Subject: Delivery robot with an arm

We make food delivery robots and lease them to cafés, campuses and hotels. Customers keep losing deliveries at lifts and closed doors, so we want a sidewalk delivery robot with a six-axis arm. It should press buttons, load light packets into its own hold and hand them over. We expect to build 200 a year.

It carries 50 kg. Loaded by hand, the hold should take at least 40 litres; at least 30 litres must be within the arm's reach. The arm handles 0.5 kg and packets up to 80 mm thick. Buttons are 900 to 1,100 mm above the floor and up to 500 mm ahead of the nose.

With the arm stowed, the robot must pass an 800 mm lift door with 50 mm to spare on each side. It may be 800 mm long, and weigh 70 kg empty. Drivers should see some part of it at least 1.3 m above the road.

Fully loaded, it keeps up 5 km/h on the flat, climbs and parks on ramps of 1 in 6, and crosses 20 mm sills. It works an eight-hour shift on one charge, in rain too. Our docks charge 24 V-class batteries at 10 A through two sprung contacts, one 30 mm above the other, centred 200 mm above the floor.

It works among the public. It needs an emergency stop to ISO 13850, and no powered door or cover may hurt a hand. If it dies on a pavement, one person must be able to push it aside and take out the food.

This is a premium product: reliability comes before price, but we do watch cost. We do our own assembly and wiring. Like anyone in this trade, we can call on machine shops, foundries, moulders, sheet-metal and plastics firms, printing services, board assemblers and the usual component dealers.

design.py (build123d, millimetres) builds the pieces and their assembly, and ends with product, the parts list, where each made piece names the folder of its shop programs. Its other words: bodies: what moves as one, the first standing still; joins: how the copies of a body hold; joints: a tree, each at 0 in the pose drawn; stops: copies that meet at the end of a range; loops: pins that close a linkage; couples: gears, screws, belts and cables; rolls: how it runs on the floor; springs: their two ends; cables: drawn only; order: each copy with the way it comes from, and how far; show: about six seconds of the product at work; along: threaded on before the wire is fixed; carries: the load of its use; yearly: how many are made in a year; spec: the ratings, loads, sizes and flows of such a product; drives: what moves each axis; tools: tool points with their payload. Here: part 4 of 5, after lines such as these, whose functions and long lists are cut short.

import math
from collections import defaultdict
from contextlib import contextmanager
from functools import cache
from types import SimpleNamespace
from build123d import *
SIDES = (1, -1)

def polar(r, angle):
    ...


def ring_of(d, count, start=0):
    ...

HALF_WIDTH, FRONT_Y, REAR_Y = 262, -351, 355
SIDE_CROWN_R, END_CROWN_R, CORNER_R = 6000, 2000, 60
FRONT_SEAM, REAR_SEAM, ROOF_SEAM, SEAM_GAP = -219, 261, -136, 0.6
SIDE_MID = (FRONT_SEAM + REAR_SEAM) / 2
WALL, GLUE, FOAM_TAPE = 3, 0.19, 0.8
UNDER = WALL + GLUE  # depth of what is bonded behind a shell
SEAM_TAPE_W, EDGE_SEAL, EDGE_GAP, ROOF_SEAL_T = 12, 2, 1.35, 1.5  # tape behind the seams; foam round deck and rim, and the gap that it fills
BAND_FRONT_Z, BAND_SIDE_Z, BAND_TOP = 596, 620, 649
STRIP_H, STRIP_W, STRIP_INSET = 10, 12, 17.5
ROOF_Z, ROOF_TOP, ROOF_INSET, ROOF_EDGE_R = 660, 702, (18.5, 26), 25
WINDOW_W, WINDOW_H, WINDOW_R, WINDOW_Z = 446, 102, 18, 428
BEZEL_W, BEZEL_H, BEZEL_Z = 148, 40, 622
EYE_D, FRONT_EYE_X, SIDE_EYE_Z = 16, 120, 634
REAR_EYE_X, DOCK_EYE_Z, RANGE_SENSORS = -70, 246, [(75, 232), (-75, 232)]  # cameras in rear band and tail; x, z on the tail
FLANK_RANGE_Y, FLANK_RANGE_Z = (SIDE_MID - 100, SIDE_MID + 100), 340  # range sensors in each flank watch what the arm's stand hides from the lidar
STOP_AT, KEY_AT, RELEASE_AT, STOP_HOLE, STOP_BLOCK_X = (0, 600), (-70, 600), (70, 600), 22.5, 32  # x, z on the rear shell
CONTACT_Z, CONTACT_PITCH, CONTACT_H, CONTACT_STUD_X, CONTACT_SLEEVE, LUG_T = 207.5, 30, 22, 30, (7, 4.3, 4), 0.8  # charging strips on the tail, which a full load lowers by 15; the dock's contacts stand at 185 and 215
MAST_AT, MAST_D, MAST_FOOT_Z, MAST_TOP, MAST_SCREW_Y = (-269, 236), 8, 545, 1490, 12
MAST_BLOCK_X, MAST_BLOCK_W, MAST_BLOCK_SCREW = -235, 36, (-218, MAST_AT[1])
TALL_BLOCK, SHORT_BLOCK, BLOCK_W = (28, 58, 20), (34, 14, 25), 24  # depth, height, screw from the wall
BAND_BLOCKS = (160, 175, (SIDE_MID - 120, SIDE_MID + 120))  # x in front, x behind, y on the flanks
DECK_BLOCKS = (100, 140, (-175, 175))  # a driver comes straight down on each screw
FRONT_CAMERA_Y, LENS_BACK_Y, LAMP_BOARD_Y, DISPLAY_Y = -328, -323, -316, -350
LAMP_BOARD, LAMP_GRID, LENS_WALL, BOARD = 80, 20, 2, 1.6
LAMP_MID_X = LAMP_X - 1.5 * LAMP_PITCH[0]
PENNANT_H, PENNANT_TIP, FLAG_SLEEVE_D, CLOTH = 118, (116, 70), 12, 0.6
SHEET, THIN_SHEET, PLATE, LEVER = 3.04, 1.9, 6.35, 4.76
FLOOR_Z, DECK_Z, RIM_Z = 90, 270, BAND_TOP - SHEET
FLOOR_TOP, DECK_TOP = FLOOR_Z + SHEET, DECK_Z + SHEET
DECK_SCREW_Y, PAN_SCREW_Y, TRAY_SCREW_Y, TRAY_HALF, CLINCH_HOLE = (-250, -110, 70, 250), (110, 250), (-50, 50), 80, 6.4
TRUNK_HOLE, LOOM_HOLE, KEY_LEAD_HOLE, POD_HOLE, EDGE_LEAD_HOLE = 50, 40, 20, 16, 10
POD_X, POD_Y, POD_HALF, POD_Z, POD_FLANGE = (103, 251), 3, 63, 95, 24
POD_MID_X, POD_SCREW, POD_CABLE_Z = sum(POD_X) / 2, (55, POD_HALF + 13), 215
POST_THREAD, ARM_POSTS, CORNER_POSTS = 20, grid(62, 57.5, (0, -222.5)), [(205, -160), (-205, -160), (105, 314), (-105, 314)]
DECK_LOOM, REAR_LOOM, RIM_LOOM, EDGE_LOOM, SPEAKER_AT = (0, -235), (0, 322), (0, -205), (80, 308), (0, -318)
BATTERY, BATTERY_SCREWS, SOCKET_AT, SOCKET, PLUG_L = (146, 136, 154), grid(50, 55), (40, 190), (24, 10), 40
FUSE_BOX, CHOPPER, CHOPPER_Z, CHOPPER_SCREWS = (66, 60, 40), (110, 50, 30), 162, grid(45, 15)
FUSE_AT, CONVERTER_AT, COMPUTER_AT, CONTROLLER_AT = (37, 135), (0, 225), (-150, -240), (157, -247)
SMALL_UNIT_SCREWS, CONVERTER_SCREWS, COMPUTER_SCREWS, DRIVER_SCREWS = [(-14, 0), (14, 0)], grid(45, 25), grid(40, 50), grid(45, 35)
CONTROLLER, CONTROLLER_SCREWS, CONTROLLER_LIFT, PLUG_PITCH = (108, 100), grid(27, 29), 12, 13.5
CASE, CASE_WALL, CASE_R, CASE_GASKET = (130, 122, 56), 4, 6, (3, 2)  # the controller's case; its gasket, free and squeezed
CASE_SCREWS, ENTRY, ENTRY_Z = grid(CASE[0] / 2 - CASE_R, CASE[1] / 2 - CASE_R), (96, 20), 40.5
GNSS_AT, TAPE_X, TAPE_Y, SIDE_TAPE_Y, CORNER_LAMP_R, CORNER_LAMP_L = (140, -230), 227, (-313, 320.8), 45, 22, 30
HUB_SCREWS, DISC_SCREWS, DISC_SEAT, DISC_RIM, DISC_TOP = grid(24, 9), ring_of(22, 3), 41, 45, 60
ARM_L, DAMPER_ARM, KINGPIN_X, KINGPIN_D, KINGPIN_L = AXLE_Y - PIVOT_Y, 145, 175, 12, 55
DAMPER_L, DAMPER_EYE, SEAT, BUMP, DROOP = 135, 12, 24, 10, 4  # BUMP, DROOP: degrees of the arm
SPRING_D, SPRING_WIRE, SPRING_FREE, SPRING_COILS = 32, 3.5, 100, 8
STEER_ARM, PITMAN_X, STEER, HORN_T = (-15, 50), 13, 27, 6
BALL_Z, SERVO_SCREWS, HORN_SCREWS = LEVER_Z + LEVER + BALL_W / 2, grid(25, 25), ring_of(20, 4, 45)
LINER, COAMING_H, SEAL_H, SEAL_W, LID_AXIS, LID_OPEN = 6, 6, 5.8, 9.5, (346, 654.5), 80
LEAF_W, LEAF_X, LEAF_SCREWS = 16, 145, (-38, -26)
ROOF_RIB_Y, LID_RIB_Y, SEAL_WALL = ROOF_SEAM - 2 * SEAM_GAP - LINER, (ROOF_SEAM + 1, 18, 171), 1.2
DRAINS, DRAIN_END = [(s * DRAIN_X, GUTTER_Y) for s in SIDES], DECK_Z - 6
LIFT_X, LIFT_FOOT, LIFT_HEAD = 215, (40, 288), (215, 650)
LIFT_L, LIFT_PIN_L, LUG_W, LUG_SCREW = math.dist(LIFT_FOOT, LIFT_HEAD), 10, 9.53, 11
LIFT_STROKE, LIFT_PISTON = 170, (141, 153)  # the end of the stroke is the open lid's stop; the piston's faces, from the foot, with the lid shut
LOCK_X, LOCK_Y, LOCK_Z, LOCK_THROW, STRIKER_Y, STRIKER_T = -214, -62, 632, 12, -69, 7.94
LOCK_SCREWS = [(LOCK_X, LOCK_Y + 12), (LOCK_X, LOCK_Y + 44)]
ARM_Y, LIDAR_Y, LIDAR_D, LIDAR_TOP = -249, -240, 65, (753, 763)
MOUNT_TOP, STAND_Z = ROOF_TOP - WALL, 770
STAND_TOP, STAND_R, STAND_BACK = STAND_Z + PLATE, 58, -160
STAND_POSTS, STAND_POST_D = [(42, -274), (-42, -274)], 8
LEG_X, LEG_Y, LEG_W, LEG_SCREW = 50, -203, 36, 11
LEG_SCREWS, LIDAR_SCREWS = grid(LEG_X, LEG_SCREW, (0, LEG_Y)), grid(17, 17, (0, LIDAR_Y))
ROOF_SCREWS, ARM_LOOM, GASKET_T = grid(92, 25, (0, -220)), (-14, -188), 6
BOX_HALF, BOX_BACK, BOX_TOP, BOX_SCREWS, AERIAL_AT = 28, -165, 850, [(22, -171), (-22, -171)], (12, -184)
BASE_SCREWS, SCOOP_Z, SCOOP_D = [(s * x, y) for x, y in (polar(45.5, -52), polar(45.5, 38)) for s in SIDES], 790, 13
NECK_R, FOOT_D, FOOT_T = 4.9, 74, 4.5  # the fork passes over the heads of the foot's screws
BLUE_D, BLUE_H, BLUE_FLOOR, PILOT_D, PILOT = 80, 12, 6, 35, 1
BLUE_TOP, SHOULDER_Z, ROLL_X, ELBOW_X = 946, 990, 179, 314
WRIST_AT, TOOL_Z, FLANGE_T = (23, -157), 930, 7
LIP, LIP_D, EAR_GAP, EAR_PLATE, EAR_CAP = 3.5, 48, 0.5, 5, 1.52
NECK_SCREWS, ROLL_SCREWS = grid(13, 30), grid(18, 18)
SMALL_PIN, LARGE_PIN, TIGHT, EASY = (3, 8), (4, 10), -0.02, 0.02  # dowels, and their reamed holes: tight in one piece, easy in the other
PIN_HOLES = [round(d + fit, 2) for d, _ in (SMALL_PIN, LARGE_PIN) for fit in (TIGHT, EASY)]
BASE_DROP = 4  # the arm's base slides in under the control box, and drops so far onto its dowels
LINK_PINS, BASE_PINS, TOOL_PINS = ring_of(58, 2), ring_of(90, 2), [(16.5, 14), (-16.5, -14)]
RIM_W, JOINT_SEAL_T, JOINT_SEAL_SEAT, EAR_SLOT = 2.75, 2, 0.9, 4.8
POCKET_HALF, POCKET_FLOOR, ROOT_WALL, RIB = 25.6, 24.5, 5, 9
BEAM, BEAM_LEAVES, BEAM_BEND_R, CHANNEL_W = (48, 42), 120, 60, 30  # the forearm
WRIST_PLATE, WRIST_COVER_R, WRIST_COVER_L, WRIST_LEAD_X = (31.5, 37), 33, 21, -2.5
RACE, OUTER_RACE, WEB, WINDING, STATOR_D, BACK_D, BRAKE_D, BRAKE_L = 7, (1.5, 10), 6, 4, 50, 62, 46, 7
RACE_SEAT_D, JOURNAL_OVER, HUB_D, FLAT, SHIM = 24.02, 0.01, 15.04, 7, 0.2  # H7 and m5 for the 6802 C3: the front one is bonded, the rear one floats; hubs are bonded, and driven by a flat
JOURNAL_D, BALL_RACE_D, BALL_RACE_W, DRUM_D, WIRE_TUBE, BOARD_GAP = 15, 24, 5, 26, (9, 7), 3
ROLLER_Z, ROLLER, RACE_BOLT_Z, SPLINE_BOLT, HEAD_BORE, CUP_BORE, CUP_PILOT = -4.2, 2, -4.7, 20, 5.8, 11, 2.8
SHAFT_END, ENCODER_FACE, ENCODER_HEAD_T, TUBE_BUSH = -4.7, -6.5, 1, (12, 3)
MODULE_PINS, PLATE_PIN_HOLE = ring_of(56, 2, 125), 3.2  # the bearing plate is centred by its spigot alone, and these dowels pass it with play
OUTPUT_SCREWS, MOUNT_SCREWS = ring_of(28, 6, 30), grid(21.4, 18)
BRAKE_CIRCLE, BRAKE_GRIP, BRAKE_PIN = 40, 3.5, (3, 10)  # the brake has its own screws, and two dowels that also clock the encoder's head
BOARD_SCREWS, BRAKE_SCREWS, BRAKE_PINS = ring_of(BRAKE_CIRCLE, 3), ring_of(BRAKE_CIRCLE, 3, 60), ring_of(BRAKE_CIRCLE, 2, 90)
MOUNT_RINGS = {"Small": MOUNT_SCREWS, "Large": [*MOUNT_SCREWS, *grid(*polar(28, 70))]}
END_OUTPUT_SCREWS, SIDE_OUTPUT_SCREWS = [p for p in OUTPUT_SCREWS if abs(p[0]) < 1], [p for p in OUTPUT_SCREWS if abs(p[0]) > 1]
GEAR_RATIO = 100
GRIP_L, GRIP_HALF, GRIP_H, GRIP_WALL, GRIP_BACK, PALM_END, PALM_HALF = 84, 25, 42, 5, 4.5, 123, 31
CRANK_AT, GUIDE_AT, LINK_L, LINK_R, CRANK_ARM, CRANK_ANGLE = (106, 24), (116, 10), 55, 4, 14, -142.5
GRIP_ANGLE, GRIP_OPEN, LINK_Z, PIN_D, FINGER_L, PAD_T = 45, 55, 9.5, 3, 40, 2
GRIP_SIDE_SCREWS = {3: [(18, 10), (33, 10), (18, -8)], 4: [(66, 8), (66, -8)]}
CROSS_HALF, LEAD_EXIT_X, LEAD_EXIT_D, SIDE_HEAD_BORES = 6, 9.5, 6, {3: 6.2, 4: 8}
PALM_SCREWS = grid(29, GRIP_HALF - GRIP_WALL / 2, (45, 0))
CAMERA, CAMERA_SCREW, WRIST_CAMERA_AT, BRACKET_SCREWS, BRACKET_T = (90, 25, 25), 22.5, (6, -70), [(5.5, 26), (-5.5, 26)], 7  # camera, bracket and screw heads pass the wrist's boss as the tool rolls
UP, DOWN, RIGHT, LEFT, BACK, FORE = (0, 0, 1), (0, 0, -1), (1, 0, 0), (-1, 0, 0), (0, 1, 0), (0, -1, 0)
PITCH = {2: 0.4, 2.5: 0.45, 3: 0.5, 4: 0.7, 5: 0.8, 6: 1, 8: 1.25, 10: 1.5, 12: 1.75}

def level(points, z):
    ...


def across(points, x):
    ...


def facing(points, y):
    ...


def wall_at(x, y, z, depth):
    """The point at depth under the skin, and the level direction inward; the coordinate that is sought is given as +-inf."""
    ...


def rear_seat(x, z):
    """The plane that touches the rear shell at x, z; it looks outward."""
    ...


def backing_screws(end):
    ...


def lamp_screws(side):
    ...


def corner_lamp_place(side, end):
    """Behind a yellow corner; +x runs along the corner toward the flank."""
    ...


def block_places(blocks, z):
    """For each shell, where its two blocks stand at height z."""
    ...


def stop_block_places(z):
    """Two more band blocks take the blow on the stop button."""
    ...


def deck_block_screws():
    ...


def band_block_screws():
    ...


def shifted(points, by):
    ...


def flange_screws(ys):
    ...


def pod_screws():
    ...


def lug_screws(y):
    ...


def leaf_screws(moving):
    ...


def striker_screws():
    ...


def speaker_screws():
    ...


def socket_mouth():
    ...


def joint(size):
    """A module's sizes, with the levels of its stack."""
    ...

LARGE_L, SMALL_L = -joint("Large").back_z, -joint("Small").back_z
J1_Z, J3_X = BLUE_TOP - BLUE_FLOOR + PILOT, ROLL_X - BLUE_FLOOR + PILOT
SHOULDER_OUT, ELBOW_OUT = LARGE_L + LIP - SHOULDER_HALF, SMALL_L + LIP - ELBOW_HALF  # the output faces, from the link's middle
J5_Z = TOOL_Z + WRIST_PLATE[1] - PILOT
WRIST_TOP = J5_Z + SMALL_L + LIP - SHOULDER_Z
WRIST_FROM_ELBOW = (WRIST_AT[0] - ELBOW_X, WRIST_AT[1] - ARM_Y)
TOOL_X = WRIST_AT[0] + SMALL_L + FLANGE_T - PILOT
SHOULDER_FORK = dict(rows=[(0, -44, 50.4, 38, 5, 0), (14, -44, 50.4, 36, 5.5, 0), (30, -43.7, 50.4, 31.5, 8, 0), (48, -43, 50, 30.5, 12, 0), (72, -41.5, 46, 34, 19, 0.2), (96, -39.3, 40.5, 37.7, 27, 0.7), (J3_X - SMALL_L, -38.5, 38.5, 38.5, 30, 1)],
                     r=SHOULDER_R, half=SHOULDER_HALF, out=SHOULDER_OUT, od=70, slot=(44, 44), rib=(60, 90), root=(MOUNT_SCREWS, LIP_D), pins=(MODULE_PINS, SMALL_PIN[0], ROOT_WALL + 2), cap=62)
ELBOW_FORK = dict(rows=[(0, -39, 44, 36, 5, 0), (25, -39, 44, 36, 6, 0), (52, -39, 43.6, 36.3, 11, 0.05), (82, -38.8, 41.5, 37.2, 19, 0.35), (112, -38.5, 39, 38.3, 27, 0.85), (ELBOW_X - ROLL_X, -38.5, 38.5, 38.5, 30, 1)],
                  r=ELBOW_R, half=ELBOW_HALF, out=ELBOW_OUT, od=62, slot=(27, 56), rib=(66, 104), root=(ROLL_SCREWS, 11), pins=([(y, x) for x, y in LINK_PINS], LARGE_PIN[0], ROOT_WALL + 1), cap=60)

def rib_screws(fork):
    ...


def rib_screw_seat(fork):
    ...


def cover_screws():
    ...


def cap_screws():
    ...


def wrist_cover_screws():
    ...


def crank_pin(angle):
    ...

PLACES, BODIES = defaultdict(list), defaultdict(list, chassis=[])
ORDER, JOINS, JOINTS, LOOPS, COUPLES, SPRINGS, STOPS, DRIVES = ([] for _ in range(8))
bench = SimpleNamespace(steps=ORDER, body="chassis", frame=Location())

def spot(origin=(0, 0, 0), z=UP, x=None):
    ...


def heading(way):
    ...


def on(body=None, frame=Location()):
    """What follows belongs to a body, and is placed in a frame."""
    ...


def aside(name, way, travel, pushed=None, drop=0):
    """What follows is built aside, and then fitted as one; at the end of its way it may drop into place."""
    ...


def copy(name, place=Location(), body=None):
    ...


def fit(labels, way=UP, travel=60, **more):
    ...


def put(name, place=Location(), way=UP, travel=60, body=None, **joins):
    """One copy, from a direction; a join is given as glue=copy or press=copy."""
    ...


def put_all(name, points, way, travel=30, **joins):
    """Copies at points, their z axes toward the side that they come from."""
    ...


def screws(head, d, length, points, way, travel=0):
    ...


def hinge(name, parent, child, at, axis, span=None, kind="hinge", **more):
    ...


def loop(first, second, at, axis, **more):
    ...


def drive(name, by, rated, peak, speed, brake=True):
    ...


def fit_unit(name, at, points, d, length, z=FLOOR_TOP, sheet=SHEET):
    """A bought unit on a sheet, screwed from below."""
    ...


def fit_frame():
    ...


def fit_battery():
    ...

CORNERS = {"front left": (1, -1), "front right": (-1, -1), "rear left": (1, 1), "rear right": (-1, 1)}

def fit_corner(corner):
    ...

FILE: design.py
# ---- The deck with its posts, pods and electronics
def fit_controller():
    lid = CASE[2] + CASE_GASKET[1]
    with on(frame=Pos(*CONTROLLER_AT, DECK_TOP)):
        with aside("controller", UP, 40):
            case = put("Controller case")
            put("Controller board", Pos(0, 0, CONTROLLER_LIFT))
            screws("Tapping", 2.9, 9.5, level(CONTROLLER_SCREWS, CONTROLLER_LIFT + BOARD), UP)
            put("Cable entry", way=BACK, travel=15)
            put("Controller gasket", Pos(0, 0, CASE[2]), travel=10, glue=case)
            put("Controller lid", Pos(0, 0, lid), travel=10)
            screws("Tapping", 2.9, 9.5, level(CASE_SCREWS, lid + SHEET), UP)
        screws("Tapping", 3.9, 13, level(CASE_SCREWS, -SHEET), DOWN)


def fit_deck():
    with aside("deck", UP, 100):
        deck = put("Deck")
        put("Deck seal", travel=10, glue=deck)
        put_all("Clinch nut", level(deck_block_screws(), DECK_Z), DOWN, 10, press=deck)
        put("Trunk grommet", Pos(*DECK_LOOM, DECK_TOP), travel=10)
        put("Key lead grommet", Pos(*REAR_LOOM, DECK_TOP), travel=10)
        put("Deck lug", Pos(lug_screws(0)[0][0], *LIFT_FOOT))
        screws("Button", 4, 10, level(lug_screws(LIFT_FOOT[0]), DECK_Z), DOWN)
        for side in SIDES:
            with on(frame=Pos(side * POD_MID_X, POD_Y)), aside(f"pod {side}", DOWN, 40):
                put("Wheel driver", Pos(0, 0, POD_Z + THIN_SHEET / 2))
                for turn in (0, 180):
                    with on(frame=Rot(0, 0, turn)):
                        half = put("Pod half", way=BACK)
                        put_all("Clinch nut", [(s * POD_SCREW[0], POD_SCREW[1], DECK_Z - THIN_SHEET) for s in SIDES], DOWN, 10, press=half)
                        put_all("Pod grommet", [(0, POD_HALF, POD_CABLE_Z)], BACK, 10)
                screws("Button", 4, 10, level(DRIVER_SCREWS, POD_Z - THIN_SHEET / 2), DOWN)
        screws("Button", 5, 10, level(pod_screws(), DECK_TOP), UP)
        fit_unit("Computer", COMPUTER_AT, COMPUTER_SCREWS, 4, 12, DECK_TOP)
        fit_controller()
        put("Speaker", Pos(*SPEAKER_AT, DECK_TOP))
        screws("Button", 3, 6, level(speaker_screws(), DECK_TOP + 2), UP)
        fit([copy("Post", Pos(*at, DECK_TOP)) for at in (*ARM_POSTS, *CORNER_POSTS)])
        screws("Button", 6, 20, level([*ARM_POSTS, *CORNER_POSTS], DECK_Z), DOWN)
    screws("Button", 5, 10, level(flange_screws(DECK_SCREW_Y), DECK_TOP), UP)


def lift_stroke():
    y, z = LIFT_HEAD[0] - LID_AXIS[0], LIFT_HEAD[1] - LID_AXIS[1]
    return math.dist(LIFT_FOOT, shifted([polar(math.hypot(y, z), math.degrees(math.atan2(z, y)) - LID_OPEN)], LID_AXIS)[0]) - LIFT_L


def fit_lift():
    foot, head = Vector(LIFT_X, *LIFT_FOOT), Vector(LIFT_X, *LIFT_HEAD)
    with aside("lift", RIGHT, 20):
        unit = fit([copy(name, spot(foot, head - foot, RIGHT), body) for name, body in (("Lift body", "lift"), ("Lift rod", "lift rod"))])
        put("Lid lug", spot((lug_screws(0)[0][0], *LIFT_HEAD), DOWN, RIGHT), LEFT, 20, "lid")
        put("Lift pin", spot(head + (LIFT_PIN_L / 2, 0, 0), RIGHT), RIGHT, 20, "lid")
    put("Lift pin", spot(foot + (LIFT_PIN_L / 2, 0, 0), RIGHT), RIGHT, 20)
    hinge("lift eye", "chassis", "lift", foot, RIGHT, (-8, 8))
    hinge("lift", "lift", "lift rod", foot, (head - foot).normalized(), (0, round(lift_stroke(), 1)), "slide", after={"lock": LOCK_THROW})
    STOPS.append({"joint": "lift", "at": round(lift_stroke(), 1), "between": unit})
    loop("lid", "lift rod", head, RIGHT)
    drive("lift", unit, 150, 200, 50)


# ---- The shells, each with its band, blocks and fittings
def fit_blocks(which, shell, band):
    for tall, short in zip(block_places(BAND_BLOCKS, RIM_Z - TALL_BLOCK[1])[which], block_places(DECK_BLOCKS, DECK_TOP)[which]):
        put("Band block", Location(tall), tall.x_dir, 30, glue=[shell, band])
        put("Deck block", Location(short), short.x_dir, 30, glue=shell)


def fit_side_shell(side):
    which, inward = "left" if side > 0 else "right", (-side, 0, 0)
    with aside(f"{which} shell", (side, 0, 0), 80):
        shell = put(f"{which.title()} panel")
        tape = put(f"{which.title()} edging tape", way=inward, glue=shell)
        put(f"{which.title()} edging", way=inward, glue=tape)
        with on(frame=Pos(0, SIDE_MID) * Rot(0, 0, 90 - 90 * side) * Pos(0, -SIDE_MID)):
            band = put("Side band", glue=shell)
            put("Small camera", spot(wall_at(math.inf, SIDE_MID, SIDE_EYE_Z, 0)[0], RIGHT), LEFT, 20, glue=band)
            for y in FLANK_RANGE_Y:
                put("Range sensor", spot(wall_at(math.inf, y, FLANK_RANGE_Z, -0.9)[0], RIGHT), LEFT, 30, glue=shell)
        fit_blocks(which, shell, band)
        if side < 0:
            put("Mast bracket", way=LEFT)
            points = [(MAST_AT[1] + s * MAST_SCREW_Y, MAST_FOOT_Z + 20) for s in SIDES]
            put("Mast block", way=RIGHT, glue=shell)
            screws("Cap", 4, 35, across(points, MAST_AT[0] + 5.92), LEFT)
            put_all("Lock nut M4", across(points, MAST_BLOCK_X), RIGHT, 12)


def fit_camera(name, place, travel):
    with on(frame=place):
        fit([copy(name), copy("Camera glass")], UP, travel)


def fit_front_shell():
    with aside("front shell", FORE, 160):
        shell = put("Front shell")
        put("Nose backing", way=BACK, travel=100, glue=put("Nose", way=BACK, travel=100, glue=shell))
        band = put("Front band", glue=shell)
        window = put("Headlight window", way=BACK, glue=shell)
        put("Display", way=BACK, glue=window)
        for side, lens in zip(SIDES, ("Left lamp lens", "Right lamp lens")):
            put(lens, way=BACK, glue=window)
            put("Lamp board", spot((side * LAMP_MID_X, LAMP_BOARD_Y, WINDOW_Z), FORE, RIGHT) * Rot(0, 0, 45 * side - 45), BACK, 30)
            screws("Tapping", 2.9, 9.5, facing(lamp_screws(side), LAMP_BOARD_Y), BACK)
        put("Camera bezel", way=BACK, glue=band)
        fit_camera("Front camera", spot((0, FRONT_CAMERA_Y, BEZEL_Z), FORE, RIGHT), 50)
        screws("Button", 3, 8, [(s * CAMERA_SCREW, FRONT_CAMERA_Y + CAMERA[2] + 3, BEZEL_Z) for s in SIDES], BACK)
        put("Small camera", spot(wall_at(FRONT_EYE_X, -math.inf, BEZEL_Z, 0.2)[0], FORE), BACK, 20, glue=band)
        fit_blocks("front", shell, band)


def fit_rear_shell():
    with aside("rear shell", BACK, 160):
        shell = put("Rear shell")
        tail = put("Tail", way=FORE, travel=100, glue=shell)
        band = put("Rear band", glue=shell)
        put("Small camera", spot(wall_at(REAR_EYE_X, math.inf, SIDE_EYE_Z, 0.2)[0], BACK), FORE, 20, glue=band)
        put("Small camera", spot(wall_at(0, math.inf, DOCK_EYE_Z, UNDER - 1)[0], BACK), FORE, 30, glue=tail)
        for x, z in RANGE_SENSORS:
            put("Range sensor", spot(wall_at(x, math.inf, z, UNDER - 0.7)[0], BACK), FORE, 30, glue=tail)
        fit_blocks("rear", shell, band)
        for seat in stop_block_places(RIM_Z - TALL_BLOCK[1]):
            put("Band block", Location(seat), seat.x_dir, 30, glue=[shell, band])
        for at, head, contacts in ((STOP_AT, "Stop button", "Stop contacts"), (KEY_AT, "Key switch", "Key contacts")):
            with on(frame=Location(rear_seat(*at).offset(0.2))):
                put(head, travel=30)
                put(contacts, way=DOWN, travel=30)
        with on(frame=Location(rear_seat(*RELEASE_AT).offset(0.2))):
            put("Release lock", travel=40)
            put("Release nut", way=DOWN, travel=30)
        for s in SIDES:
            with on(frame=Location(strip_seat(s))):
                fit_charging_strip(tail)
        put("Tail backing", way=FORE, travel=100, glue=tail)


def strip_seat(s):
    return Plane(wall_at(0, math.inf, CONTACT_Z + s * CONTACT_PITCH / 2, UNDER - 0.3)[0], x_dir=RIGHT, z_dir=BACK)


def fit_charging_strip(tail):
    studs, washer = [(s * CONTACT_STUD_X, 0) for s in SIDES], -CONTACT_SLEEVE[2] - 1
    put("Charging strip", travel=20, glue=tail)
    screws("Countersunk", 4, 16, level(studs, SHEET), UP)
    put_all("Contact sleeve", level(studs, 0), DOWN, 16)
    put_all("Contact washer", level(studs, -CONTACT_SLEEVE[2]), DOWN, 16)
    put("Cable lug", spot((*studs[0], washer), DOWN, LEFT), DOWN, 16)
    put_all("Lock nut M4", [(*studs[0], washer - LUG_T), (*studs[1], washer)], DOWN, 12)


def fasten_shells():
    screws("Cap", 5, 20, level(deck_block_screws(), DECK_TOP + SHORT_BLOCK[1]), UP, 400)
    screws("Tapping", 3.9, 13, level([*backing_screws(-1), *backing_screws(1)], DECK_TOP), UP, 400)
    crown = Pos(HALF_WIDTH - SIDE_CROWN_R, SIDE_MID)
    turn = math.degrees(math.asin((REAR_SEAM + SEAM_GAP / 2 - SIDE_MID) / (SIDE_CROWN_R - WALL)))
    for side, end in CORNERS.values():  # the tape is cut when a shell comes off
        place = Pos(0, SIDE_MID) * Rot(0, 0, 90 - 90 * side) * Pos(0, -SIDE_MID) * crown * Rot(0, 0, side * end * turn) * crown.inverse()
        put("Seam tape", place, (-side, 0, 0), 10, glue=["Left panel-1" if side > 0 else "Right panel-1", "Rear shell-1" if end > 0 else "Front shell-1"])


def leaf_place(side, moving):
    return spot((side * (LEAF_X + (moving - 0.5) * (LEAF_W + 0.4)), *LID_AXIS), DOWN if moving else UP, LEFT if moving else RIGHT)


def fit_rim():
    with aside("rim", UP, 60):
        rim = put("Rim plate")
        put("Rim seal", travel=10, glue=rim)
        put("Rim grommet", Pos(*RIM_LOOM, BAND_TOP), travel=10)
        put("Edge lead grommet", Pos(*EDGE_LOOM, BAND_TOP), travel=10)
        lock = fit([copy("Lock body"), copy("Lock bolt", body="bolt")], DOWN, 40)
        screws("Button", 4, 10, level(LOCK_SCREWS, BAND_TOP), UP)
        fit([copy("Hinge leaf", leaf_place(side, 0)) for side in SIDES])
        screws("Button", 4, 10, level(leaf_screws(0), RIM_Z), DOWN)
        for place in (*(Pos(0, y) for y in TAPE_Y), *(Pos(s * TAPE_X, SIDE_TAPE_Y) * Rot(0, 0, 90) for s in SIDES)):
            put("Light tape", Pos(0, 0, BAND_TOP) * place, glue=rim)
        for side, end in CORNERS.values():
            put("Corner lamp", Location(corner_lamp_place(side, end)), glue=rim)
        put("Satellite aerial", Pos(*GNSS_AT, BAND_TOP), glue=rim)
        put("Lid seal", glue=put("Coaming", glue=rim))
    screws("Button", 6, 20, level(CORNER_POSTS, BAND_TOP), UP)
    screws("Tapping", 3.9, 13, level(band_block_screws(), BAND_TOP), UP)
    put_all("Drain pipe", level(DRAINS, DRAIN_END), UP, 400, glue=rim)
    put("Front light strip", glue=rim)
    put("Rear light strip", glue=rim)
    for name in ("Side light strip", "Front indicator", "Rear indicator"):
        for place in (Location(), spot((0, 0, 2 * BAND_TOP + STRIP_H), DOWN, LEFT)):
            put(name, place, glue=rim)
    hinge("lock", "chassis", "bolt", (LOCK_X, LOCK_Y, LOCK_Z), BACK, (0, LOCK_THROW), "slide")
    drive("lock", lock, 6, 10, 100, False)


def fit_lid():
    put("Cargo shelf", travel=300, rests=put("Cargo tub", travel=400, rests="Deck-1"))
    with on("lid"):
        with aside("liner", UP, 60, pushed={"Lock bolt-1": [0, LOCK_THROW, 0]}):
            liner = put("Lid liner")
            put("Safety edge", way=BACK, travel=20, glue=liner)
            fit([*(copy("Hinge leaf", leaf_place(side, 1)) for side in SIDES), copy("Striker")], DOWN)
            screws("Button", 4, 12, level([*leaf_screws(1), *striker_screws()], ROOF_Z + LINER), UP)
        screws("Button", 4, 12, level(lug_screws(LIFT_HEAD[0]), ROOF_Z + LINER), UP)
        ribs = [put("Roof rib", Pos(0, y), glue=liner) for y in LID_RIB_Y]
        put("Lid", glue=[liner, *ribs])
    for side in SIDES:
        screws("Cap", 5, 40, [(side * (LEAF_X + LEAF_W + 0.3), *LID_AXIS)], (side, 0, 0))
        put_all("Lock nut M5", [(side * (LEAF_X - LEAF_W - 0.2), *LID_AXIS)], (-side, 0, 0), 12)
    hinge("lid", "chassis", "lid", (0, *LID_AXIS), LEFT, (0, LID_OPEN), after={"lock": LOCK_THROW})


def fit_flag():
    x, y = MAST_AT
    with aside("flag", UP, 40):
        mast = put("Mast", Pos(x, y, MAST_FOOT_Z + 5), glue="Mast bracket-1")
        hem = put("Flag sleeve", Pos(x, y, MAST_TOP - PENNANT_H), UP, PENNANT_H + 2, glue=mast)
        put("Pennant", spot((x + FLAG_SLEEVE_D / 2, y + 0.3, MAST_TOP - PENNANT_H + 1.5), FORE, RIGHT), RIGHT, 20, glue=hem)  # the pennant's own hem is sewn round the sleeve


# ---- The arm's stand
def fit_stand():
    put_all("Mount spacer", level(ARM_POSTS, BAND_TOP), UP)
    with aside("mount", UP, 40):
        plate = put("Mount plate")
        put_all("Cable bush", level([ARM_LOOM, (0, LIDAR_Y)], MOUNT_TOP - PLATE), DOWN, 10, press=plate)
        fit([copy("Lidar", Pos(0, LIDAR_Y)), copy("Lidar cap", Pos(0, LIDAR_Y))])
        screws("Cap", 3, 12, level(LIDAR_SCREWS, MOUNT_TOP - PLATE), DOWN)
        fit([*(copy("Stand post", Pos(*at, MOUNT_TOP)) for at in STAND_POSTS), *(copy("Stand leg", Pos(s * LEG_X, LEG_Y)) for s in SIDES)])
        screws("Cap", 4, 16, level([*STAND_POSTS, *LEG_SCREWS], MOUNT_TOP - PLATE), DOWN)
    screws("Countersunk", 6, 70, level(ARM_POSTS, MOUNT_TOP), UP)
    with aside("roof", UP, 120):
        roof = put("Roof")
        put("Roof gasket", way=DOWN, glue=roof)
        put("Roof seal", way=DOWN, glue=roof)
        put("Roof rib", Pos(0, ROOF_RIB_Y), DOWN, glue=roof)
    screws("Button", 4, 10, level(ROOF_SCREWS, ROOF_TOP), UP)
    with aside("stand plate", UP, 30):
        plate = put("Stand plate")
        put_all("Cable bush", level([ARM_LOOM], STAND_Z), DOWN, 10, press=plate)
        put_all("Link dowel", level(shifted(BASE_PINS, (0, ARM_Y)), STAND_Z), UP, 12, press=plate)
        with aside("control box", UP, 30):
            box = put("Control box")
            put("Arm controller", way=FORE, travel=10, glue=box)
            put("Aerial", Pos(*AERIAL_AT, BOX_TOP), glue=box)  # a nut on its stem holds it
        screws("Tapping", 2.9, 16, level(BOX_SCREWS, STAND_Z), DOWN)
    screws("Countersunk", 4, 16, level([*STAND_POSTS, *LEG_SCREWS], STAND_TOP), UP)


# ---- The arm
# Lasting and peak N m, and degrees a second. The motor sets the large joint's lasting torque; the gear's permitted mean sets the small one's.
DUTY = {"Large": (31, 70, 180), "Small": (14, 36, 220)}
MODULES = {}


def fit_ball_bearing(z, shaft_body, way):
    return fit([copy("Ball bearing outer", Pos(0, 0, z)), copy("Ball bearing inner", Pos(0, 0, z), shaft_body)], way, 45)


def fit_module(name, size, case, output, span, child=None):
    """A joint module with its housing on the body case and its output on the body output; it comes from its output's side."""
    j, motor = joint(size), f"{name} rotor"
    MODULES[name] = bench.frame, j, case, output
    with on(case), aside(f"{name} module", UP, 80):
        shell = put(f"{size} housing")
        fixed, front = fit_ball_bearing(j.room_z, motor, DOWN)
        JOINS.append([fixed, shell, "glue"])
        winding = put(f"{size} stator", way=DOWN, glue=shell)
        with on(motor), aside(motor, DOWN, 60):
            shaft = put(f"{size} rotor shaft", press=front)
            magnets = put(f"{size} rotor", Pos(0, 0, j.stack_z - j.stack - 0.5), DOWN, 40, glue=shaft)
            put("Tube bush", Pos(0, 0, j.back_z + SHAFT_END), DOWN, 10, press=shaft)
        put_all("Joint dowel", level(MODULE_PINS, j.back_z + 5), DOWN, 10, press=shell)
        with aside(f"{name} bearing plate", DOWN, 30):
            plate = put("Bearing plate", Pos(0, 0, j.back_z), press=shell)
            put_all("Brake dowel", level(BRAKE_PINS, j.back_z - BRAKE_L - ENCODER_HEAD_T + BRAKE_PIN[1]), DOWN, 10, press=plate)
            put("Bearing shim", Pos(0, 0, j.back_z + 1 - SHIM), travel=20)
            JOINS.append([fit_ball_bearing(j.back_z + 1, motor, UP)[1], shaft, "press"])
        put("Brake hub", Pos(0, 0, j.back_z), DOWN, 20, motor, glue=shaft)
        fit([copy("Brake body", Pos(0, 0, j.back_z)), copy("Brake disc", Pos(0, 0, j.back_z), motor)], DOWN, 20)
        screws("Cap", 2.5, 6, level(BRAKE_SCREWS, j.back_z - BRAKE_GRIP), DOWN, 12)
        put("Motor encoder ring", Pos(0, 0, j.back_z), DOWN, 20, motor, glue=shaft)
        generator = put(f"{size} wave generator", body=motor, glue=shaft)
        put(f"{size} circular spline")
        put(f"{size} spline spacer")
        screws("Cap", 3, SPLINE_BOLT, level(ring_of(j.bolts, j.count), j.spline_bolt_z), UP)
        with on(output), aside(f"{name} output", UP, 100):
            _, inner = fit([copy(f"{size} outer race", body=case), copy(f"{size} inner race")])
            cup = put(f"{size} flexspline", way=DOWN)
            screws("Cap", *j.boss_screw, level(ring_of(j.boss_bolts, 6), -RACE - 7 * j.cup_wall), DOWN)
            tube = put(f"{size} wire tube", Pos(0, 0, j.back_z + ENCODER_FACE), DOWN, 20, glue=inner)
        screws("Cap", 3, 12, level(j.race_screws, RACE_BOLT_Z), UP)
        put("Output encoder ring", Pos(0, 0, j.back_z + ENCODER_FACE), DOWN, 20, output, glue=tube)
        put("Encoder head", Pos(0, 0, j.back_z - BRAKE_L - ENCODER_HEAD_T), DOWN, 20)
        put_all("Driver spacer", level(BOARD_SCREWS, j.board_z + BOARD_GAP - ENCODER_HEAD_T), DOWN, 10)
        put("Driver board", Pos(0, 0, j.board_z - BOARD), DOWN, 20)
        screws("Cap", 2.5, 10, level(BOARD_SCREWS, j.board_z - BOARD), DOWN)
    hinge(name, *((output, case) if child == case else (case, output)), (0, 0, -RACE / 2), DOWN if child == case else UP, span)
    hinge(motor, case, motor, (0, 0, j.room_z), UP)
    COUPLES.append({"follows": motor, "drive": name, "ratio": -GEAR_RATIO, "between": [generator, cup], "unit": True})
    drive(name, [winding, magnets], *DUTY[size])
    return shell


def mount_screws(size, wall, length):
    screws("Cap", 3, length, level(MOUNT_RINGS[size], joint(size).back_z - wall), DOWN)


def fit_blue_ring():
    ring = put("Blue ring", Pos(0, 0, BLUE_FLOOR - PILOT), travel=20)
    put("Cable sleeve", Pos(0, 0, 0.3), travel=10, press=ring)
    put_all("Link dowel", level(LINK_PINS, 0.5 - PILOT), UP, 10, press=ring)
    screws("Countersunk", 4, 10, level(OUTPUT_SCREWS, BLUE_FLOOR - PILOT), UP)


def close_fork(fork, name, cap):
    """The yoke's ear is screwed to the module's output and capped; then the cover closes the fork."""
    face = fork["out"] + EAR_PLATE
    screws("Countersunk", 4, 10, facing(OUTPUT_SCREWS, face), BACK)
    put(cap, spot((0, face, 0), BACK), BACK, 10, glue=f"{name} yoke-1")  # on adhesive film, which is peeled off for service
    with aside(f"{name} cover", FORE, 30):
        cover = put(f"{name} cover")
        put(f"{name} seal", spot((0, -fork["half"] - EAR_GAP - JOINT_SEAL_SEAT, 0), BACK), BACK, 10, glue=cover)
    screws("Cap", 4, 35, facing(rib_screws(fork), rib_screw_seat(fork)), BACK, 80)


def fit_arm():
    base_axis, shoulder = Pos(0, ARM_Y, J1_Z), Pos(0, ARM_Y, SHOULDER_Z)
    roll, elbow, wrist = spot((J3_X, ARM_Y, SHOULDER_Z), RIGHT, BACK), spot((ELBOW_X, ARM_Y, SHOULDER_Z), FORE, LEFT), Pos(*WRIST_AT, TOOL_Z)
    with aside("arm base", FORE, 100, drop=BASE_DROP):
        put("Arm base", Pos(0, ARM_Y))
        with on(frame=base_axis):
            shell = fit_module("base", "Large", "chassis", "shoulder link", (-175, 175))
            mount_screws("Large", LIP, 10)
            put("Base sleeve", Pos(0, 0, BLUE_TOP - BLUE_H - J1_Z), glue=shell)
    screws("Cap", 5, 20, level(shifted(BASE_SCREWS, (0, ARM_Y)), SCOOP_Z), UP)
    with on("shoulder link"):
        with on(frame=base_axis):
            fit_blue_ring()
        put("Shoulder", shoulder)
        screws("Button", 3, 10, level(shifted(NECK_SCREWS, (0, ARM_Y)), BLUE_TOP + FOOT_T), UP)
        with on(frame=shoulder * spot((0, SHOULDER_OUT, 0), BACK, RIGHT)):
            fit_module("shoulder", "Large", "shoulder link", "upper arm", (-190, 10))  # 100 degrees to either side of upright
            mount_screws("Large", LIP, 10)
    with on("upper arm"):
        with aside("upper arm", BACK, 90):
            yoke = put("Shoulder yoke", shoulder)
            with on(frame=roll):
                shell = fit_module("arm roll", "Small", "upper arm", "elbow link", (-175, 175))
                mount_screws("Small", ROOT_WALL, 12)
                put("Roll sleeve", Pos(0, 0, ROLL_X - BLUE_H - J3_X), glue=shell)
            put("Pocket seal", shoulder, FORE, glue=yoke)
        with on(frame=shoulder):
            close_fork(SHOULDER_FORK, "Shoulder", "Shoulder cap")
    with on("elbow link"):
        with on(frame=roll):
            fit_blue_ring()
        with on(frame=elbow):
            put("Elbow yoke", way=LEFT)
            screws("Cap", 3, 10, across(ROLL_SCREWS, ELBOW_X - ROLL_X - ROOT_WALL), LEFT)
    with on("forearm"), aside("forearm", UP, 90):
        fit_forearm(wrist)
    with on("elbow link", elbow):
        close_fork(ELBOW_FORK, "Elbow", "Elbow cap")
    fit_gripper()


def fit_forearm(wrist):
    with on(frame=Pos(ELBOW_X, ARM_Y, SHOULDER_Z)):
        put("Forearm")
        with on(frame=spot((0, 0, -ELBOW_OUT), DOWN, LEFT)):
            fit_module("elbow", "Small", "forearm", "elbow link", (-205, 0), "forearm")
            mount_screws("Small", LIP, 10)
        with on(frame=spot((*WRIST_FROM_ELBOW, J5_Z - SHOULDER_Z), DOWN, RIGHT)):
            fit_module("wrist", "Small", "forearm", "wrist link", (-175, 175))
            mount_screws("Small", LIP, 10)
        put("Wrist cap", Pos(*WRIST_FROM_ELBOW, WRIST_TOP))
        screws("Cap", 2.5, 10, level(shifted(cap_screws(), WRIST_FROM_ELBOW), WRIST_TOP + 4), UP)
        put("Forearm cover", way=DOWN)
        screws("Button", 3, 8, level(cover_screws(), -BEAM[1] / 2), DOWN)
    with on("wrist link", wrist):
        with aside("wrist bracket", DOWN, 60):
            bracket = put("Wrist bracket")
            put("Cable sleeve", Pos(WRIST_LEAD_X, 0, WRIST_PLATE[0] - 0.2), travel=10, press=bracket)
        screws("Countersunk", 4, 10, level(SIDE_OUTPUT_SCREWS, WRIST_PLATE[0]), DOWN)
        with on(frame=spot((SMALL_L, 0, 0), RIGHT, BACK)):
            fit_module("tool roll", "Small", "wrist link", "tool", (-360, 360))
            mount_screws("Small", ROOT_WALL, 12)
        put("Wrist cover", way=LEFT, travel=40)
        screws("Cap", 2.5, 10, across(wrist_cover_screws(), -ROOT_WALL - 6), LEFT)

def fit_finger(side, name):
    """Drawn for +y; the other finger is the same turned over."""
    crank, guide, finger, reach = f"{name} crank", f"{name} guide", f"{name} finger", polar(LINK_L, GRIP_ANGLE)
    tips = shifted([CRANK_AT, GUIDE_AT], reach)
    plate = lambda at, z: Pos(*at, z) * Rot(0, 0, GRIP_ANGLE)
    with on(frame=Rot(90 - 90 * side, 0, 0)):
        with aside(finger, BACK, 40):
            jaw = put("Finger", Pos(*tips[1]), body=finger)
            put("Finger pad", Pos(*tips[1]), FORE, 10, finger, glue=jaw)
            for body, link, pivot, pins in ((crank, "Crank link", CRANK_AT, [tips[0], crank_pin(GRIP_ANGLE)]), (guide, "Guide link", GUIDE_AT, [tips[1]])):
                with on(body):
                    with aside(body, DOWN, 40):
                        lower = put(link, plate(pivot, -LINK_Z - SHEET))
                        dowels = [*put_all("Long dowel", level([pivot], -16), UP, press=lower), *put_all("Short dowel", level(pins, -12), UP, press=lower)]
                    put(link, plate(pivot, LINK_Z), travel=10, press=dowels)
        swing = (-GRIP_ANGLE, GRIP_OPEN - GRIP_ANGLE)
        hinge(crank, "tool", crank, (*CRANK_AT, 0), UP, swing)
        hinge(guide, "tool", guide, (*GUIDE_AT, 0), UP, swing)
        hinge(finger, crank, finger, (*tips[0], 0), DOWN, swing)
        loop(guide, finger, (*tips[1], 0), UP)
        loop("grip rod", crank, (*crank_pin(GRIP_ANGLE), 0), UP, type="slot", along=heading(BACK))


GRIP_TRAVEL = [round(crank_pin(angle)[0] - crank_pin(GRIP_ANGLE)[0], 2) for angle in (0, GRIP_OPEN)]


def fit_gripper():
    with on("tool", Pos(TOOL_X, WRIST_AT[1], TOOL_Z)):
        with on(frame=spot((0, 0, 0), RIGHT, FORE)):
            flange = put("Tool flange", travel=20)
            put("Cable sleeve", Pos(0, 0, PILOT - FLANGE_T), travel=10, press=flange)
            put_all("Joint dowel", level(TOOL_PINS, -SMALL_PIN[1] / 2), UP, 10, press=flange)
            screws("Countersunk", 4, 10, level(END_OUTPUT_SCREWS, 0), UP)
        frame = put("Gripper frame", way=RIGHT, travel=20)
        put_all("Cable sleeve", [(0, 0, 0)], RIGHT, 10, press=frame)
        put_all("Lead sleeve", [(LEAD_EXIT_X, GRIP_HALF - GRIP_WALL + 0.6, 0)], BACK, 10, press=frame)
        screws("Cap", 4, 16, across(SIDE_OUTPUT_SCREWS, GRIP_BACK), RIGHT)
        servo = fit([copy("Grip servo"), copy("Grip rod", body="grip rod")], RIGHT, 80)
        for s in SIDES:
            for (d, points), length in zip(GRIP_SIDE_SCREWS.items(), (10, 8)):
                screws("Button", d, length, facing(points, s * (GRIP_HALF - d + 1)), (0, s, 0))
        with on("grip rod", Pos(crank_pin(GRIP_ANGLE)[0], 0)):
            put("Cross head", way=RIGHT, travel=20)
            screws("Button", 3, 16, [(CROSS_HALF, 0, 0)], RIGHT)
        hinge("grip", "tool", "grip rod", (GRIP_L - 20, 0, 0), RIGHT, GRIP_TRAVEL, "slide")
        drive("grip", servo, 500, 600, 12)
        fit_finger(1, "rear")
        fit_finger(-1, "front")
        for turn in (0, 180):
            with on(frame=Rot(turn, 0, 0)):
                put("Palm plate", travel=10)
                screws("Button", 2.5, 8, level(PALM_SCREWS, GRIP_H / 2), UP)
        with aside("wrist camera", DOWN, 60):
            put("Camera bracket")
            x, z = WRIST_CAMERA_AT
            fit_camera("Wrist camera", spot((x, 0, z), RIGHT, BACK), 30)
            screws("Button", 3, 8, [(x - CAMERA[2] - 4, s * CAMERA_SCREW, z) for s in SIDES], LEFT)
        screws("Button", 3, 12, [(BRACKET_T, y, -z) for y, z in BRACKET_SCREWS], RIGHT)


fit_frame()
for corner_name in CORNERS:
    fit_corner(corner_name)
fit_deck()
fit_lift()
fit_side_shell(1)
fit_side_shell(-1)
fit_front_shell()
fit_rear_shell()
fasten_shells()
fit_rim()
fit_stand()
fit_battery()
fit_lid()
fit_flag()
fit_arm()

# ---- The pieces
ALUMINIUM, SHEET_ALUMINIUM, STEEL, MILD_STEEL = "aluminium 6061-T6", "aluminium 5052-H32", "steel C45", "mild steel S235"
WHITE, DARK, BLUE, BLACK = "#f2f2f2 paint", "#3a3a3c plastic", "#0f9be8", "#1c1c1e"
MADE = {  # material and finish: pieces
    ("ASA", WHITE): ["Front shell", "Rear shell", "Left panel", "Right panel", "Roof", "Lid"],
    ("ASA", DARK): ["Left edging", "Right edging", "Nose", "Tail"],
    ("ASA", f"{BLACK} plastic"): ["Mast bracket", "Mast block", "Band block", "Deck block", "Nose backing", "Tail backing"],
    ("PC", f"{BLACK} plastic"): ["Front band", "Side band", "Rear band", "Headlight window"],
    ("ABS", "white plastic"): ["Lid liner", "Roof rib", "Coaming"],
    ("ABS", f"{BLACK} plastic"): ["Wheel disc"],
    ("foam", "dark grey foam"): ["Cargo tub", "Roof gasket", "Pocket seal", "Controller gasket"],
    ("foam", "#d8d8da foam"): ["Shoulder seal", "Elbow seal"],
    ("acrylic", "white plastic"): ["Front light strip", "Side light strip", "Rear light strip", "Wheel cap"],
    ("acrylic", "#e8e41c plastic"): ["Front indicator", "Rear indicator"],
    ("acrylic", f"{BLUE} plastic"): ["Wheel ring"],
    ("fabric", f"{BLUE} fabric"): ["Pennant"],
    ("resin", "white plastic"): ["Left lamp lens", "Right lamp lens"],
    ("resin", f"{BLACK} paint"): ["Camera bezel"],
    ("ASA", f"{BLACK} paint"): ["Controller case"],
    ("resin", WHITE): ["Control box", "Wrist cap", "Wrist cover", "Camera bracket"],
    ("PVC", "white plastic"): ["Flag sleeve", "Drain pipe"],
    ("rubber", "black rubber"): ["Finger pad"],
    ("copper", "nickel"): ["Charging strip"],
    ("FR4", "green plastic"): ["Driver board", "Lamp board", "Controller board"],
    (SHEET_ALUMINIUM, f"{BLACK} paint"): ["Front pan", "Rear pan", "Battery tray", "Side plate", "Right side plate", "Pod half", "Deck", "Service hatch", "Elbow cap"],
    (SHEET_ALUMINIUM, WHITE): ["Shoulder cap", "Forearm cover"],
    (SHEET_ALUMINIUM, "aluminium"): ["Rim plate", "Cargo shelf", "Controller lid"],
    ("aluminium 6063-T6", "aluminium"): ["Post"],
    (ALUMINIUM, "aluminium"): ["Mount spacer", "Mount plate", "Deck lug", "Lid lug", "Pivot housing", "Large spline spacer", "Small spline spacer", "Large housing", "Large wire tube", "Small wire tube"],
    (ALUMINIUM, WHITE): ["Stand post", "Stand leg", "Stand plate", "Arm base", "Base sleeve", "Roll sleeve", "Small housing", "Shoulder", "Shoulder yoke", "Shoulder cover", "Elbow yoke", "Elbow cover",
                         "Forearm", "Wrist bracket", "Tool flange"],
    (ALUMINIUM, f"{BLUE} paint"): ["Blue ring"],
    (ALUMINIUM, f"{BLACK} paint"): ["Front arm", "Rear arm", "Knuckle", "Damper bracket", "Hinge leaf", "Gripper frame", "Palm plate", "Finger"],
    (MILD_STEEL, "zinc steel"): ["Steering arm", "Pitman arm", "Striker"],
    (MILD_STEEL, "blackened steel"): ["Crank link", "Guide link"],
    (STEEL, "steel"): ["Large rotor shaft", "Small rotor shaft"],
    (STEEL, "blackened steel"): ["Bearing plate", "Cross head"],
    (STEEL, "zinc steel"): ["Pivot shaft"]}


def threads(d, points, way, depth, male=False, pitch=None):
    return [{"male": male, "d": d, "pitch": pitch or PITCH[d], "from": list(p), "to": list(Vector(p) + Vector(way) * depth)} for p in points]


def unit(name, grams, finish=f"{BLACK} plastic", material="aluminium", *tapped_holes):
    return {"bought": name, "finish": finish, "material": material, "grams": grams, **({"threads": sum(tapped_holes, [])} if tapped_holes else {})}


def cased_unit(name, grams, points, d, finish=f"{BLACK} paint"):
    return unit(name, grams, finish, "aluminium", threads(d, level(points, 0), UP, 12))


def depth_camera_unit(finish):
    return unit(DEPTH_CAMERA, 67, finish, "aluminium", threads(3, [(s * CAMERA_SCREW, 0, -CAMERA[2]) for s in SIDES], UP, 6))


def module_units(size, gear, motor, bearing, grams):
    j, (spline, cup, generator, winding, magnets, outer, inner) = joint(size), grams
    gear, motor, bearing = f"strain wave reducer, cup component set {gear}", f"frameless motor {motor}", f"sealed crossed roller bearing, bolted, {bearing}"
    return {f"{size} circular spline": unit(gear, spline, "steel", "steel"), f"{size} flexspline": unit(gear, cup, "steel", "steel"), f"{size} wave generator": unit(gear, generator, "steel", "steel"),
            f"{size} stator": unit(motor, winding, "copper", "steel"), f"{size} rotor": unit(motor, magnets, "nickel", "steel"), f"{size} outer race": unit(bearing, outer, "steel", "steel"),
            f"{size} inner race": unit(bearing, inner, "steel", "steel", threads(4, level(OUTPUT_SCREWS, 0), DOWN, RACE), threads(j.boss_screw[0], level(ring_of(j.boss_bolts, 6), -RACE), UP, RACE))}


# The wheel brakes are sized to the tall body. Together they give 267 N, and hold the full robot on 13 degrees;
# one axle's give 133 N, 0.21 of the empty weight, and the other axle lifts only at 0.39: no stop can tip it.
# Each brake has a hand lever that stays in its detent: with all four over, a dead robot is pushed away, and their switches keep the wheel drivers off.
DEPTH_CAMERA, LIDAR = "stereo depth camera, USB, 5 V 2 W", "scanning lidar 360 degrees, Ethernet, 12 V 6 W"
HUB_MOTOR = "hub motor 24 V 200 W, IP65, with Hall sensors, encoder, 8 N m spring-applied brake and its release lever with detent and switch"
SERVO, DAMPER, ROD_END = "geared servo actuator 24 V 30 W, 12 N m, CAN, absolute encoder, IP67", f"coil-over shock absorber, 135 between eyes, spring 9 N/mm, {SPRING_FREE} free", "rod end M6 female, with spacers"
LIFT, LOCK, GRIP_SERVO = f"linear actuator 24 V 20 W, 150 N, stroke {LIFT_STROKE}, IP65, with end stops, position sensor and a friction brake that yields at 80 N", "solenoid bolt lock 24 V 8 W, spring return, IP65, with Hall sensor and release lever", "linear servo actuator 24 V 15 W, 500 N, self-locking, CAN"
BRAKE, ENCODER = "spring-applied brake 24 V 4 W, 0.4 N m, with counter plate, square hub and a tapped back", "inductive dual absolute encoder, 19 bit, SPI, 3.3 V 0.3 W"
RELEASE = "emergency release cylinder 22 mm, with key and pull cable"
SWITCH_BARREL, CONTACT_NUT = threads(22, [(0, 0, -WALL)], DOWN, 15, True, 1.5), threads(22, [(0, 0, -WALL - 0.3)], DOWN, 15.2, False, 1.5)
BOUGHT = {
    "Battery": unit("lithium-ion battery pack 25.2 V 35 Ah, with protection board, thermistor and switch input, IP67", 5600, f"{BLACK} paint", "aluminium",
                    threads(6, level(BATTERY_SCREWS, 0), UP, 12), threads(SOCKET[0], [socket_mouth()], FORE, SOCKET[1], pitch=1.5)),
    "Battery plug": unit("keyed circular plug with an M24 screw collar, two 70 A and two signal contacts, IP67", 60, f"{BLACK} plastic", "PA6", threads(SOCKET[0], [(0, 0, 0)], DOWN, SOCKET[1] - 1, True, 1.5)),
    "Contactor": cased_unit("sealed safety contactor 24 V coil, 80 A, with mirror contact, IP67", 180, SMALL_UNIT_SCREWS, 4),
    "Precharge module": cased_unit("precharge module 24 V: 3.3 ohm behind a solid-state relay that closes for 0.5 s when its input comes on, potted, IP67", 35, SMALL_UNIT_SCREWS, 4, "aluminium"),
    "Fuse box": cased_unit("sealed fuse box 32 V, IP67: 60 A main, three live and five switched branch fuses, blocking diode for the charger", 190, SMALL_UNIT_SCREWS, 4),
    "Converter": cased_unit("DC-DC converter 24 V to 12 V, 120 W, potted, IP67", 320, CONVERTER_SCREWS, 4, "aluminium"),
    "Brake chopper": cased_unit("shunt regulator for a 24 V bus, opens at 31 V, with its resistor for 150 W of braking, potted, IP67", 260, CHOPPER_SCREWS, 4, "aluminium"),
    "Contact sleeve": unit("brass spacer 7 x 4.3 x 4", 0.8, "brass", "brass C360"), "Contact washer": unit("large brass washer ISO 7093 M4", 0.8, "brass", "brass C260"),
    "Cable lug": unit("crimp ring lug M4 for 2.5 mm2, tinned", 1.5, "nickel", "copper"), "Cable clip": unit("nylon P-clip 7 mm for an M4 screw", 1, material="PA6"),
    "Lid seal": unit("self-adhesive hollow D seal 9.5 x 7.5, closed-cell EPDM sponge, 0.04 N/mm, from the roll", 25, "dark grey foam", "foam"),
    "Safety edge": unit("miniature pressure-sensitive safety edge 4 x 4, 8k2 end resistor, switches at 10 N, self-adhesive, IP67, cut to length", 12, "#d8d8da rubber", "rubber"),
    **{f"{name} seal": unit(f"self-adhesive closed-cell EPDM foam tape 3 x {t}, from the roll", grams, finish, "foam")
       for name, t, grams, finish in (("Deck", EDGE_SEAL, 2, "dark grey foam"), ("Rim", EDGE_SEAL, 2, "dark grey foam"), ("Roof", ROOF_SEAL_T, 1, "white foam"))},
    "Seam tape": unit("butyl sealing tape 12 x 0.8, from the roll", 5, "black rubber", "rubber"),
    "Release lock": unit(RELEASE, 70, "chrome", "zinc", SWITCH_BARREL), "Release nut": unit(RELEASE, 9, "zinc steel", "steel", threads(22, [(0, 0, -WALL - 0.3)], DOWN, 5, False, 1.5)),
    "Wheel driver": cased_unit("two-channel servo driver 24 V, 15 A rated and 30 A peak a channel, CAN, potted, IP67", 420, DRIVER_SCREWS, 4, "aluminium"),
    "Computer": cased_unit("fanless computer 12 V 30 W with 4G, Wi-Fi, satellite receiver and inertial unit, sealed sockets, IP67", 850, COMPUTER_SCREWS, 4),
    "Steering servo": cased_unit(SERVO, 520, SERVO_SCREWS, 5),
    "Servo horn": unit(SERVO, 40, "steel", "steel", threads(4, level(HORN_SCREWS, 0), DOWN, HORN_T)),
    "Hub stator": unit(HUB_MOTOR, 1400, f"{BLACK} paint", "steel", threads(6, level(HUB_SCREWS, 0), UP, 12)),
    "Hub rotor": unit(HUB_MOTOR, 1300, f"{BLACK} paint", "aluminium", threads(4, level(DISC_SCREWS, DISC_SEAT), DOWN, 6.2)),
    "Brake lever": unit(HUB_MOTOR, 35, "zinc steel", "steel"),
    "Tyre": unit("solid tyre 240 x 62", 750, "black rubber", "rubber"),
    "Damper body": unit(DAMPER, 70, f"{BLACK} paint"), "Damper rod": unit(DAMPER, 45, "steel", "steel"), "Coil spring": unit(DAMPER, 55, "blackened steel", "spring steel"),
    "Pivot bush": unit("flanged plain bush 20 x 23 x 16.5, flange 30, plastic", 3, "dark grey plastic", "PA6-GF30"), "Kingpin bush": unit("flanged plain bush 12 x 14 x 9, fibre-filled, 80 MPa", 1, "dark grey plastic", "PA6-GF30"),
    "Rod end eye": unit(ROD_END, 21, "zinc steel", "steel", threads(6, [(30, 0, 0)], LEFT, 14)), "Rod end ball": unit(ROD_END, 7, "steel", "steel"),
    "Damper pin": unit("shoulder screw ISO 7379 8 x 12, M6", 12, "blackened steel", "steel", threads(6, [(0, 0, -DAMPER_EYE)], DOWN, 11, True)),
    "Kingpin": unit("shoulder screw ISO 7379 12 x 55, M10", 70, "blackened steel", "steel", threads(10, [(0, 0, -KINGPIN_L)], DOWN, 16, True)),
    "Lift pin": unit("shoulder screw ISO 7379 6 x 10, M5", 6, "blackened steel", "steel", threads(5, [(0, 0, -LIFT_PIN_L)], DOWN, 9.5, True)),
    "Pivot washer": unit("hardened thick washer DIN 6340 M8, 23 x 4", 11, "zinc steel", "steel"), "Pivot shim": unit("shim ring 20 x 28 x 1, steel, DIN 988", 2.4, "steel", "steel"),
    "Pivot circlip": {**unit("shaft circlip DIN 471 20 x 1.2, groove 19 x 1.3", 1.3, "blackened steel", "spring steel"), "flexible": True},
    "Driver spacer": unit("stainless steel spacer 4.5 x 2.7 x 2", 0.16, "steel", "stainless steel 304"),
    "Cable bush": unit("rubber cable bush for a 14 hole, bore 10.6", 0.5, "black rubber", "rubber"), "Cable sleeve": unit("rubber cable sleeve for an 11 hole, bore 8.5", 0.2, "black rubber", "rubber"),
    "Lead sleeve": unit("rubber cable sleeve for a 6 hole, bore 2.6", 0.1, "black rubber", "rubber"), "Bearing shim": unit("bearing shim 24 x 20 x 0.2", 0.2, "steel", "steel"),
    **{f"{name} grommet": {**unit(f"push-in rubber grommet {size} mm panel", grams, "black rubber", "rubber"), "flexible": True} for name, size, grams in (("Loom", "40 x 32, 3", 8), ("Pod", "16 x 12, 2", 2))},
    **{name: {**unit(f"push-in rubber membrane grommet for a {hole} hole, IP66, pierced for its cables", grams, "black rubber", "rubber"), "flexible": True}
       for name, hole, grams in (("Trunk grommet", TRUNK_HOLE, 17), ("Rim grommet", TRUNK_HOLE, 17), ("Key lead grommet", KEY_LEAD_HOLE, 3), ("Edge lead grommet", EDGE_LEAD_HOLE, 1), ("Cable entry", "96 x 20", 19))},
    **{name: unit(f"hardened dowel pin {d} m6 x {length}, ISO 8734", round(0.0062 * d * d * length, 1), "steel", "steel")
       for name, (d, length) in (("Long dowel", (PIN_D, 32)), ("Short dowel", (PIN_D, 24)), ("Joint dowel", SMALL_PIN), ("Brake dowel", BRAKE_PIN), ("Link dowel", LARGE_PIN))},
    **dict.fromkeys(("Left edging tape", "Right edging tape"), unit("double-sided acrylic foam tape 9 x 0.8, from the roll", 4, "dark grey foam", "foam")),
    "Lift body": unit(LIFT, 380, "aluminium"), "Lift rod": unit(LIFT, 90, "steel", "stainless steel 304"),
    "Lock body": unit(LOCK, 130, "zinc steel", "steel", threads(4, level(LOCK_SCREWS, RIM_Z), DOWN, 8)), "Lock bolt": unit(LOCK, 14, "steel", "steel"),
    "Speaker": unit("loudspeaker 40 mm, 8 ohm 2 W, waterproof", 25), "Satellite aerial": unit("combined satellite, 4G and Wi-Fi aerial 5 V, adhesive base, three coaxial leads in one 3 mm sheath", 70, material="ABS"),
    "Light tape": unit("side-emitting addressable LED tape 12 V 2 W, 3.3 V data in and out, 200 long, adhesive, IP67", 8, "white plastic", "silicone"),
    "Corner lamp": unit("side-emitting addressable LED module 12 V 0.5 W, 3.3 V data in and out, 30 long, adhesive, IP67", 2, "white plastic", "silicone"),
    "Display": unit("display module 5 inch, 5 V 2 W", 160, f"{BLUE} plastic", "glass"),
    "Small camera": unit("wide-angle camera, USB, 5 V 0.5 W, IP67", 12, material="ABS"),
    "Range sensor": unit("ultrasonic range sensor 12 V 0.3 W, 0.03 to 2.5 m, 70 degree beam, pulse output, IP67", 14, material="ABS"),
    "Front camera": depth_camera_unit(f"{BLACK} paint"), "Wrist camera": depth_camera_unit("#d8d8da paint"), "Camera glass": unit(DEPTH_CAMERA, 5, material="glass"),
    "Lidar": unit(LIDAR, 250, "#1565a8 plastic", "PC", threads(3, level(shifted(LIDAR_SCREWS, (0, -LIDAR_Y)), MOUNT_TOP), UP, 8)), "Lidar cap": unit(LIDAR, 50, "#d8d8da paint"),
    "Arm controller": unit("USB to CAN gateway 24 V 3 W with Wi-Fi and a powered USB port", 40), "Aerial": unit("stub aerial 2.4 GHz", 5, material="TPE"),
    "Stop button": unit("emergency stop button 22 mm, twist release", 30, "red plastic", "PA6", SWITCH_BARREL),
    "Stop contacts": unit("contact block for an emergency stop switch, two separate break contacts, positive opening, 24 V 3 A", 30, "yellow plastic", "PA6", CONTACT_NUT),
    "Key switch": unit("panel key switch 22 mm, 2 positions, maintained", 35, "chrome", "PA6", SWITCH_BARREL),
    "Key contacts": unit("contact block for a key switch, one make contact, 24 V 3 A", 25, f"{BLACK} plastic", "PA6", CONTACT_NUT),
    "Mast": unit("glass fibre rod 8 x 940", 90, material="PA6-GF30"),
    **module_units("Large", "17-100, high torque", "50 x 14, 24 V 150 W, 0.42 N m", "size 17, tilting moment 64 N m", (75, 30, 45, 110, 35, 95, 60)),
    **module_units("Small", "14-100, high torque", "50 x 8, 24 V 100 W, 0.25 N m", "size 14, tilting moment 41 N m", (45, 18, 27, 75, 22, 70, 42)),
    "Brake body": unit(BRAKE, 45, "blackened steel", "steel", threads(2.5, level(BOARD_SCREWS, -BRAKE_L), UP, BRAKE_L)), "Brake disc": unit(BRAKE, 7, "steel", "steel"), "Brake hub": unit(BRAKE, 3, "steel", "steel"),
    "Encoder head": unit(ENCODER, 3, "green plastic", "FR4"), "Motor encoder ring": unit(ENCODER, 2.5, "aluminium"), "Output encoder ring": unit(ENCODER, 0.6, "aluminium"),
    "Tube bush": unit("plain bush 9 x 12 x 3, filled PTFE", 0.3, "dark grey plastic", "PTFE"),
    "Grip servo": unit(GRIP_SERVO, 220, f"{BLACK} paint", "aluminium", *(threads(d, facing(points, s * (GRIP_HALF - GRIP_WALL)), (0, -s, 0), 8) for s in SIDES for d, points in GRIP_SIDE_SCREWS.items())),
    "Grip rod": unit(GRIP_SERVO, 20, "steel", "steel", threads(3, [(crank_pin(GRIP_ANGLE)[0] - CROSS_HALF, 0, 0)], LEFT, 9)),
    "Ball bearing outer": {"bought": "BEARING 6802"}, "Ball bearing inner": {"bought": "BEARING 6802"}, "Clinch nut": {"bought": "CLINCH M5"}, "Tie rod": {"bought": "ROD M6x110"}}
STANDARDS = {"Cap screw": "ISO4762", "Button screw": "ISO7380", "Countersunk screw": "ISO10642", "Tapping screw": "TAPPING", "Lock nut": "ISO10511", "Thin nut": "ISO4035"}
PIECES = {**{name: {"folder": name.lower().replace(" ", "_"), "material": material, "finish": finish} for (material, finish), names in MADE.items() for name in names}, **BOUGHT,
          **{name: {"bought": f"{STANDARDS[kind]} {size}"} for name in PLACES for kind, _, size in [name.rpartition(" ")] if kind in STANDARDS}}
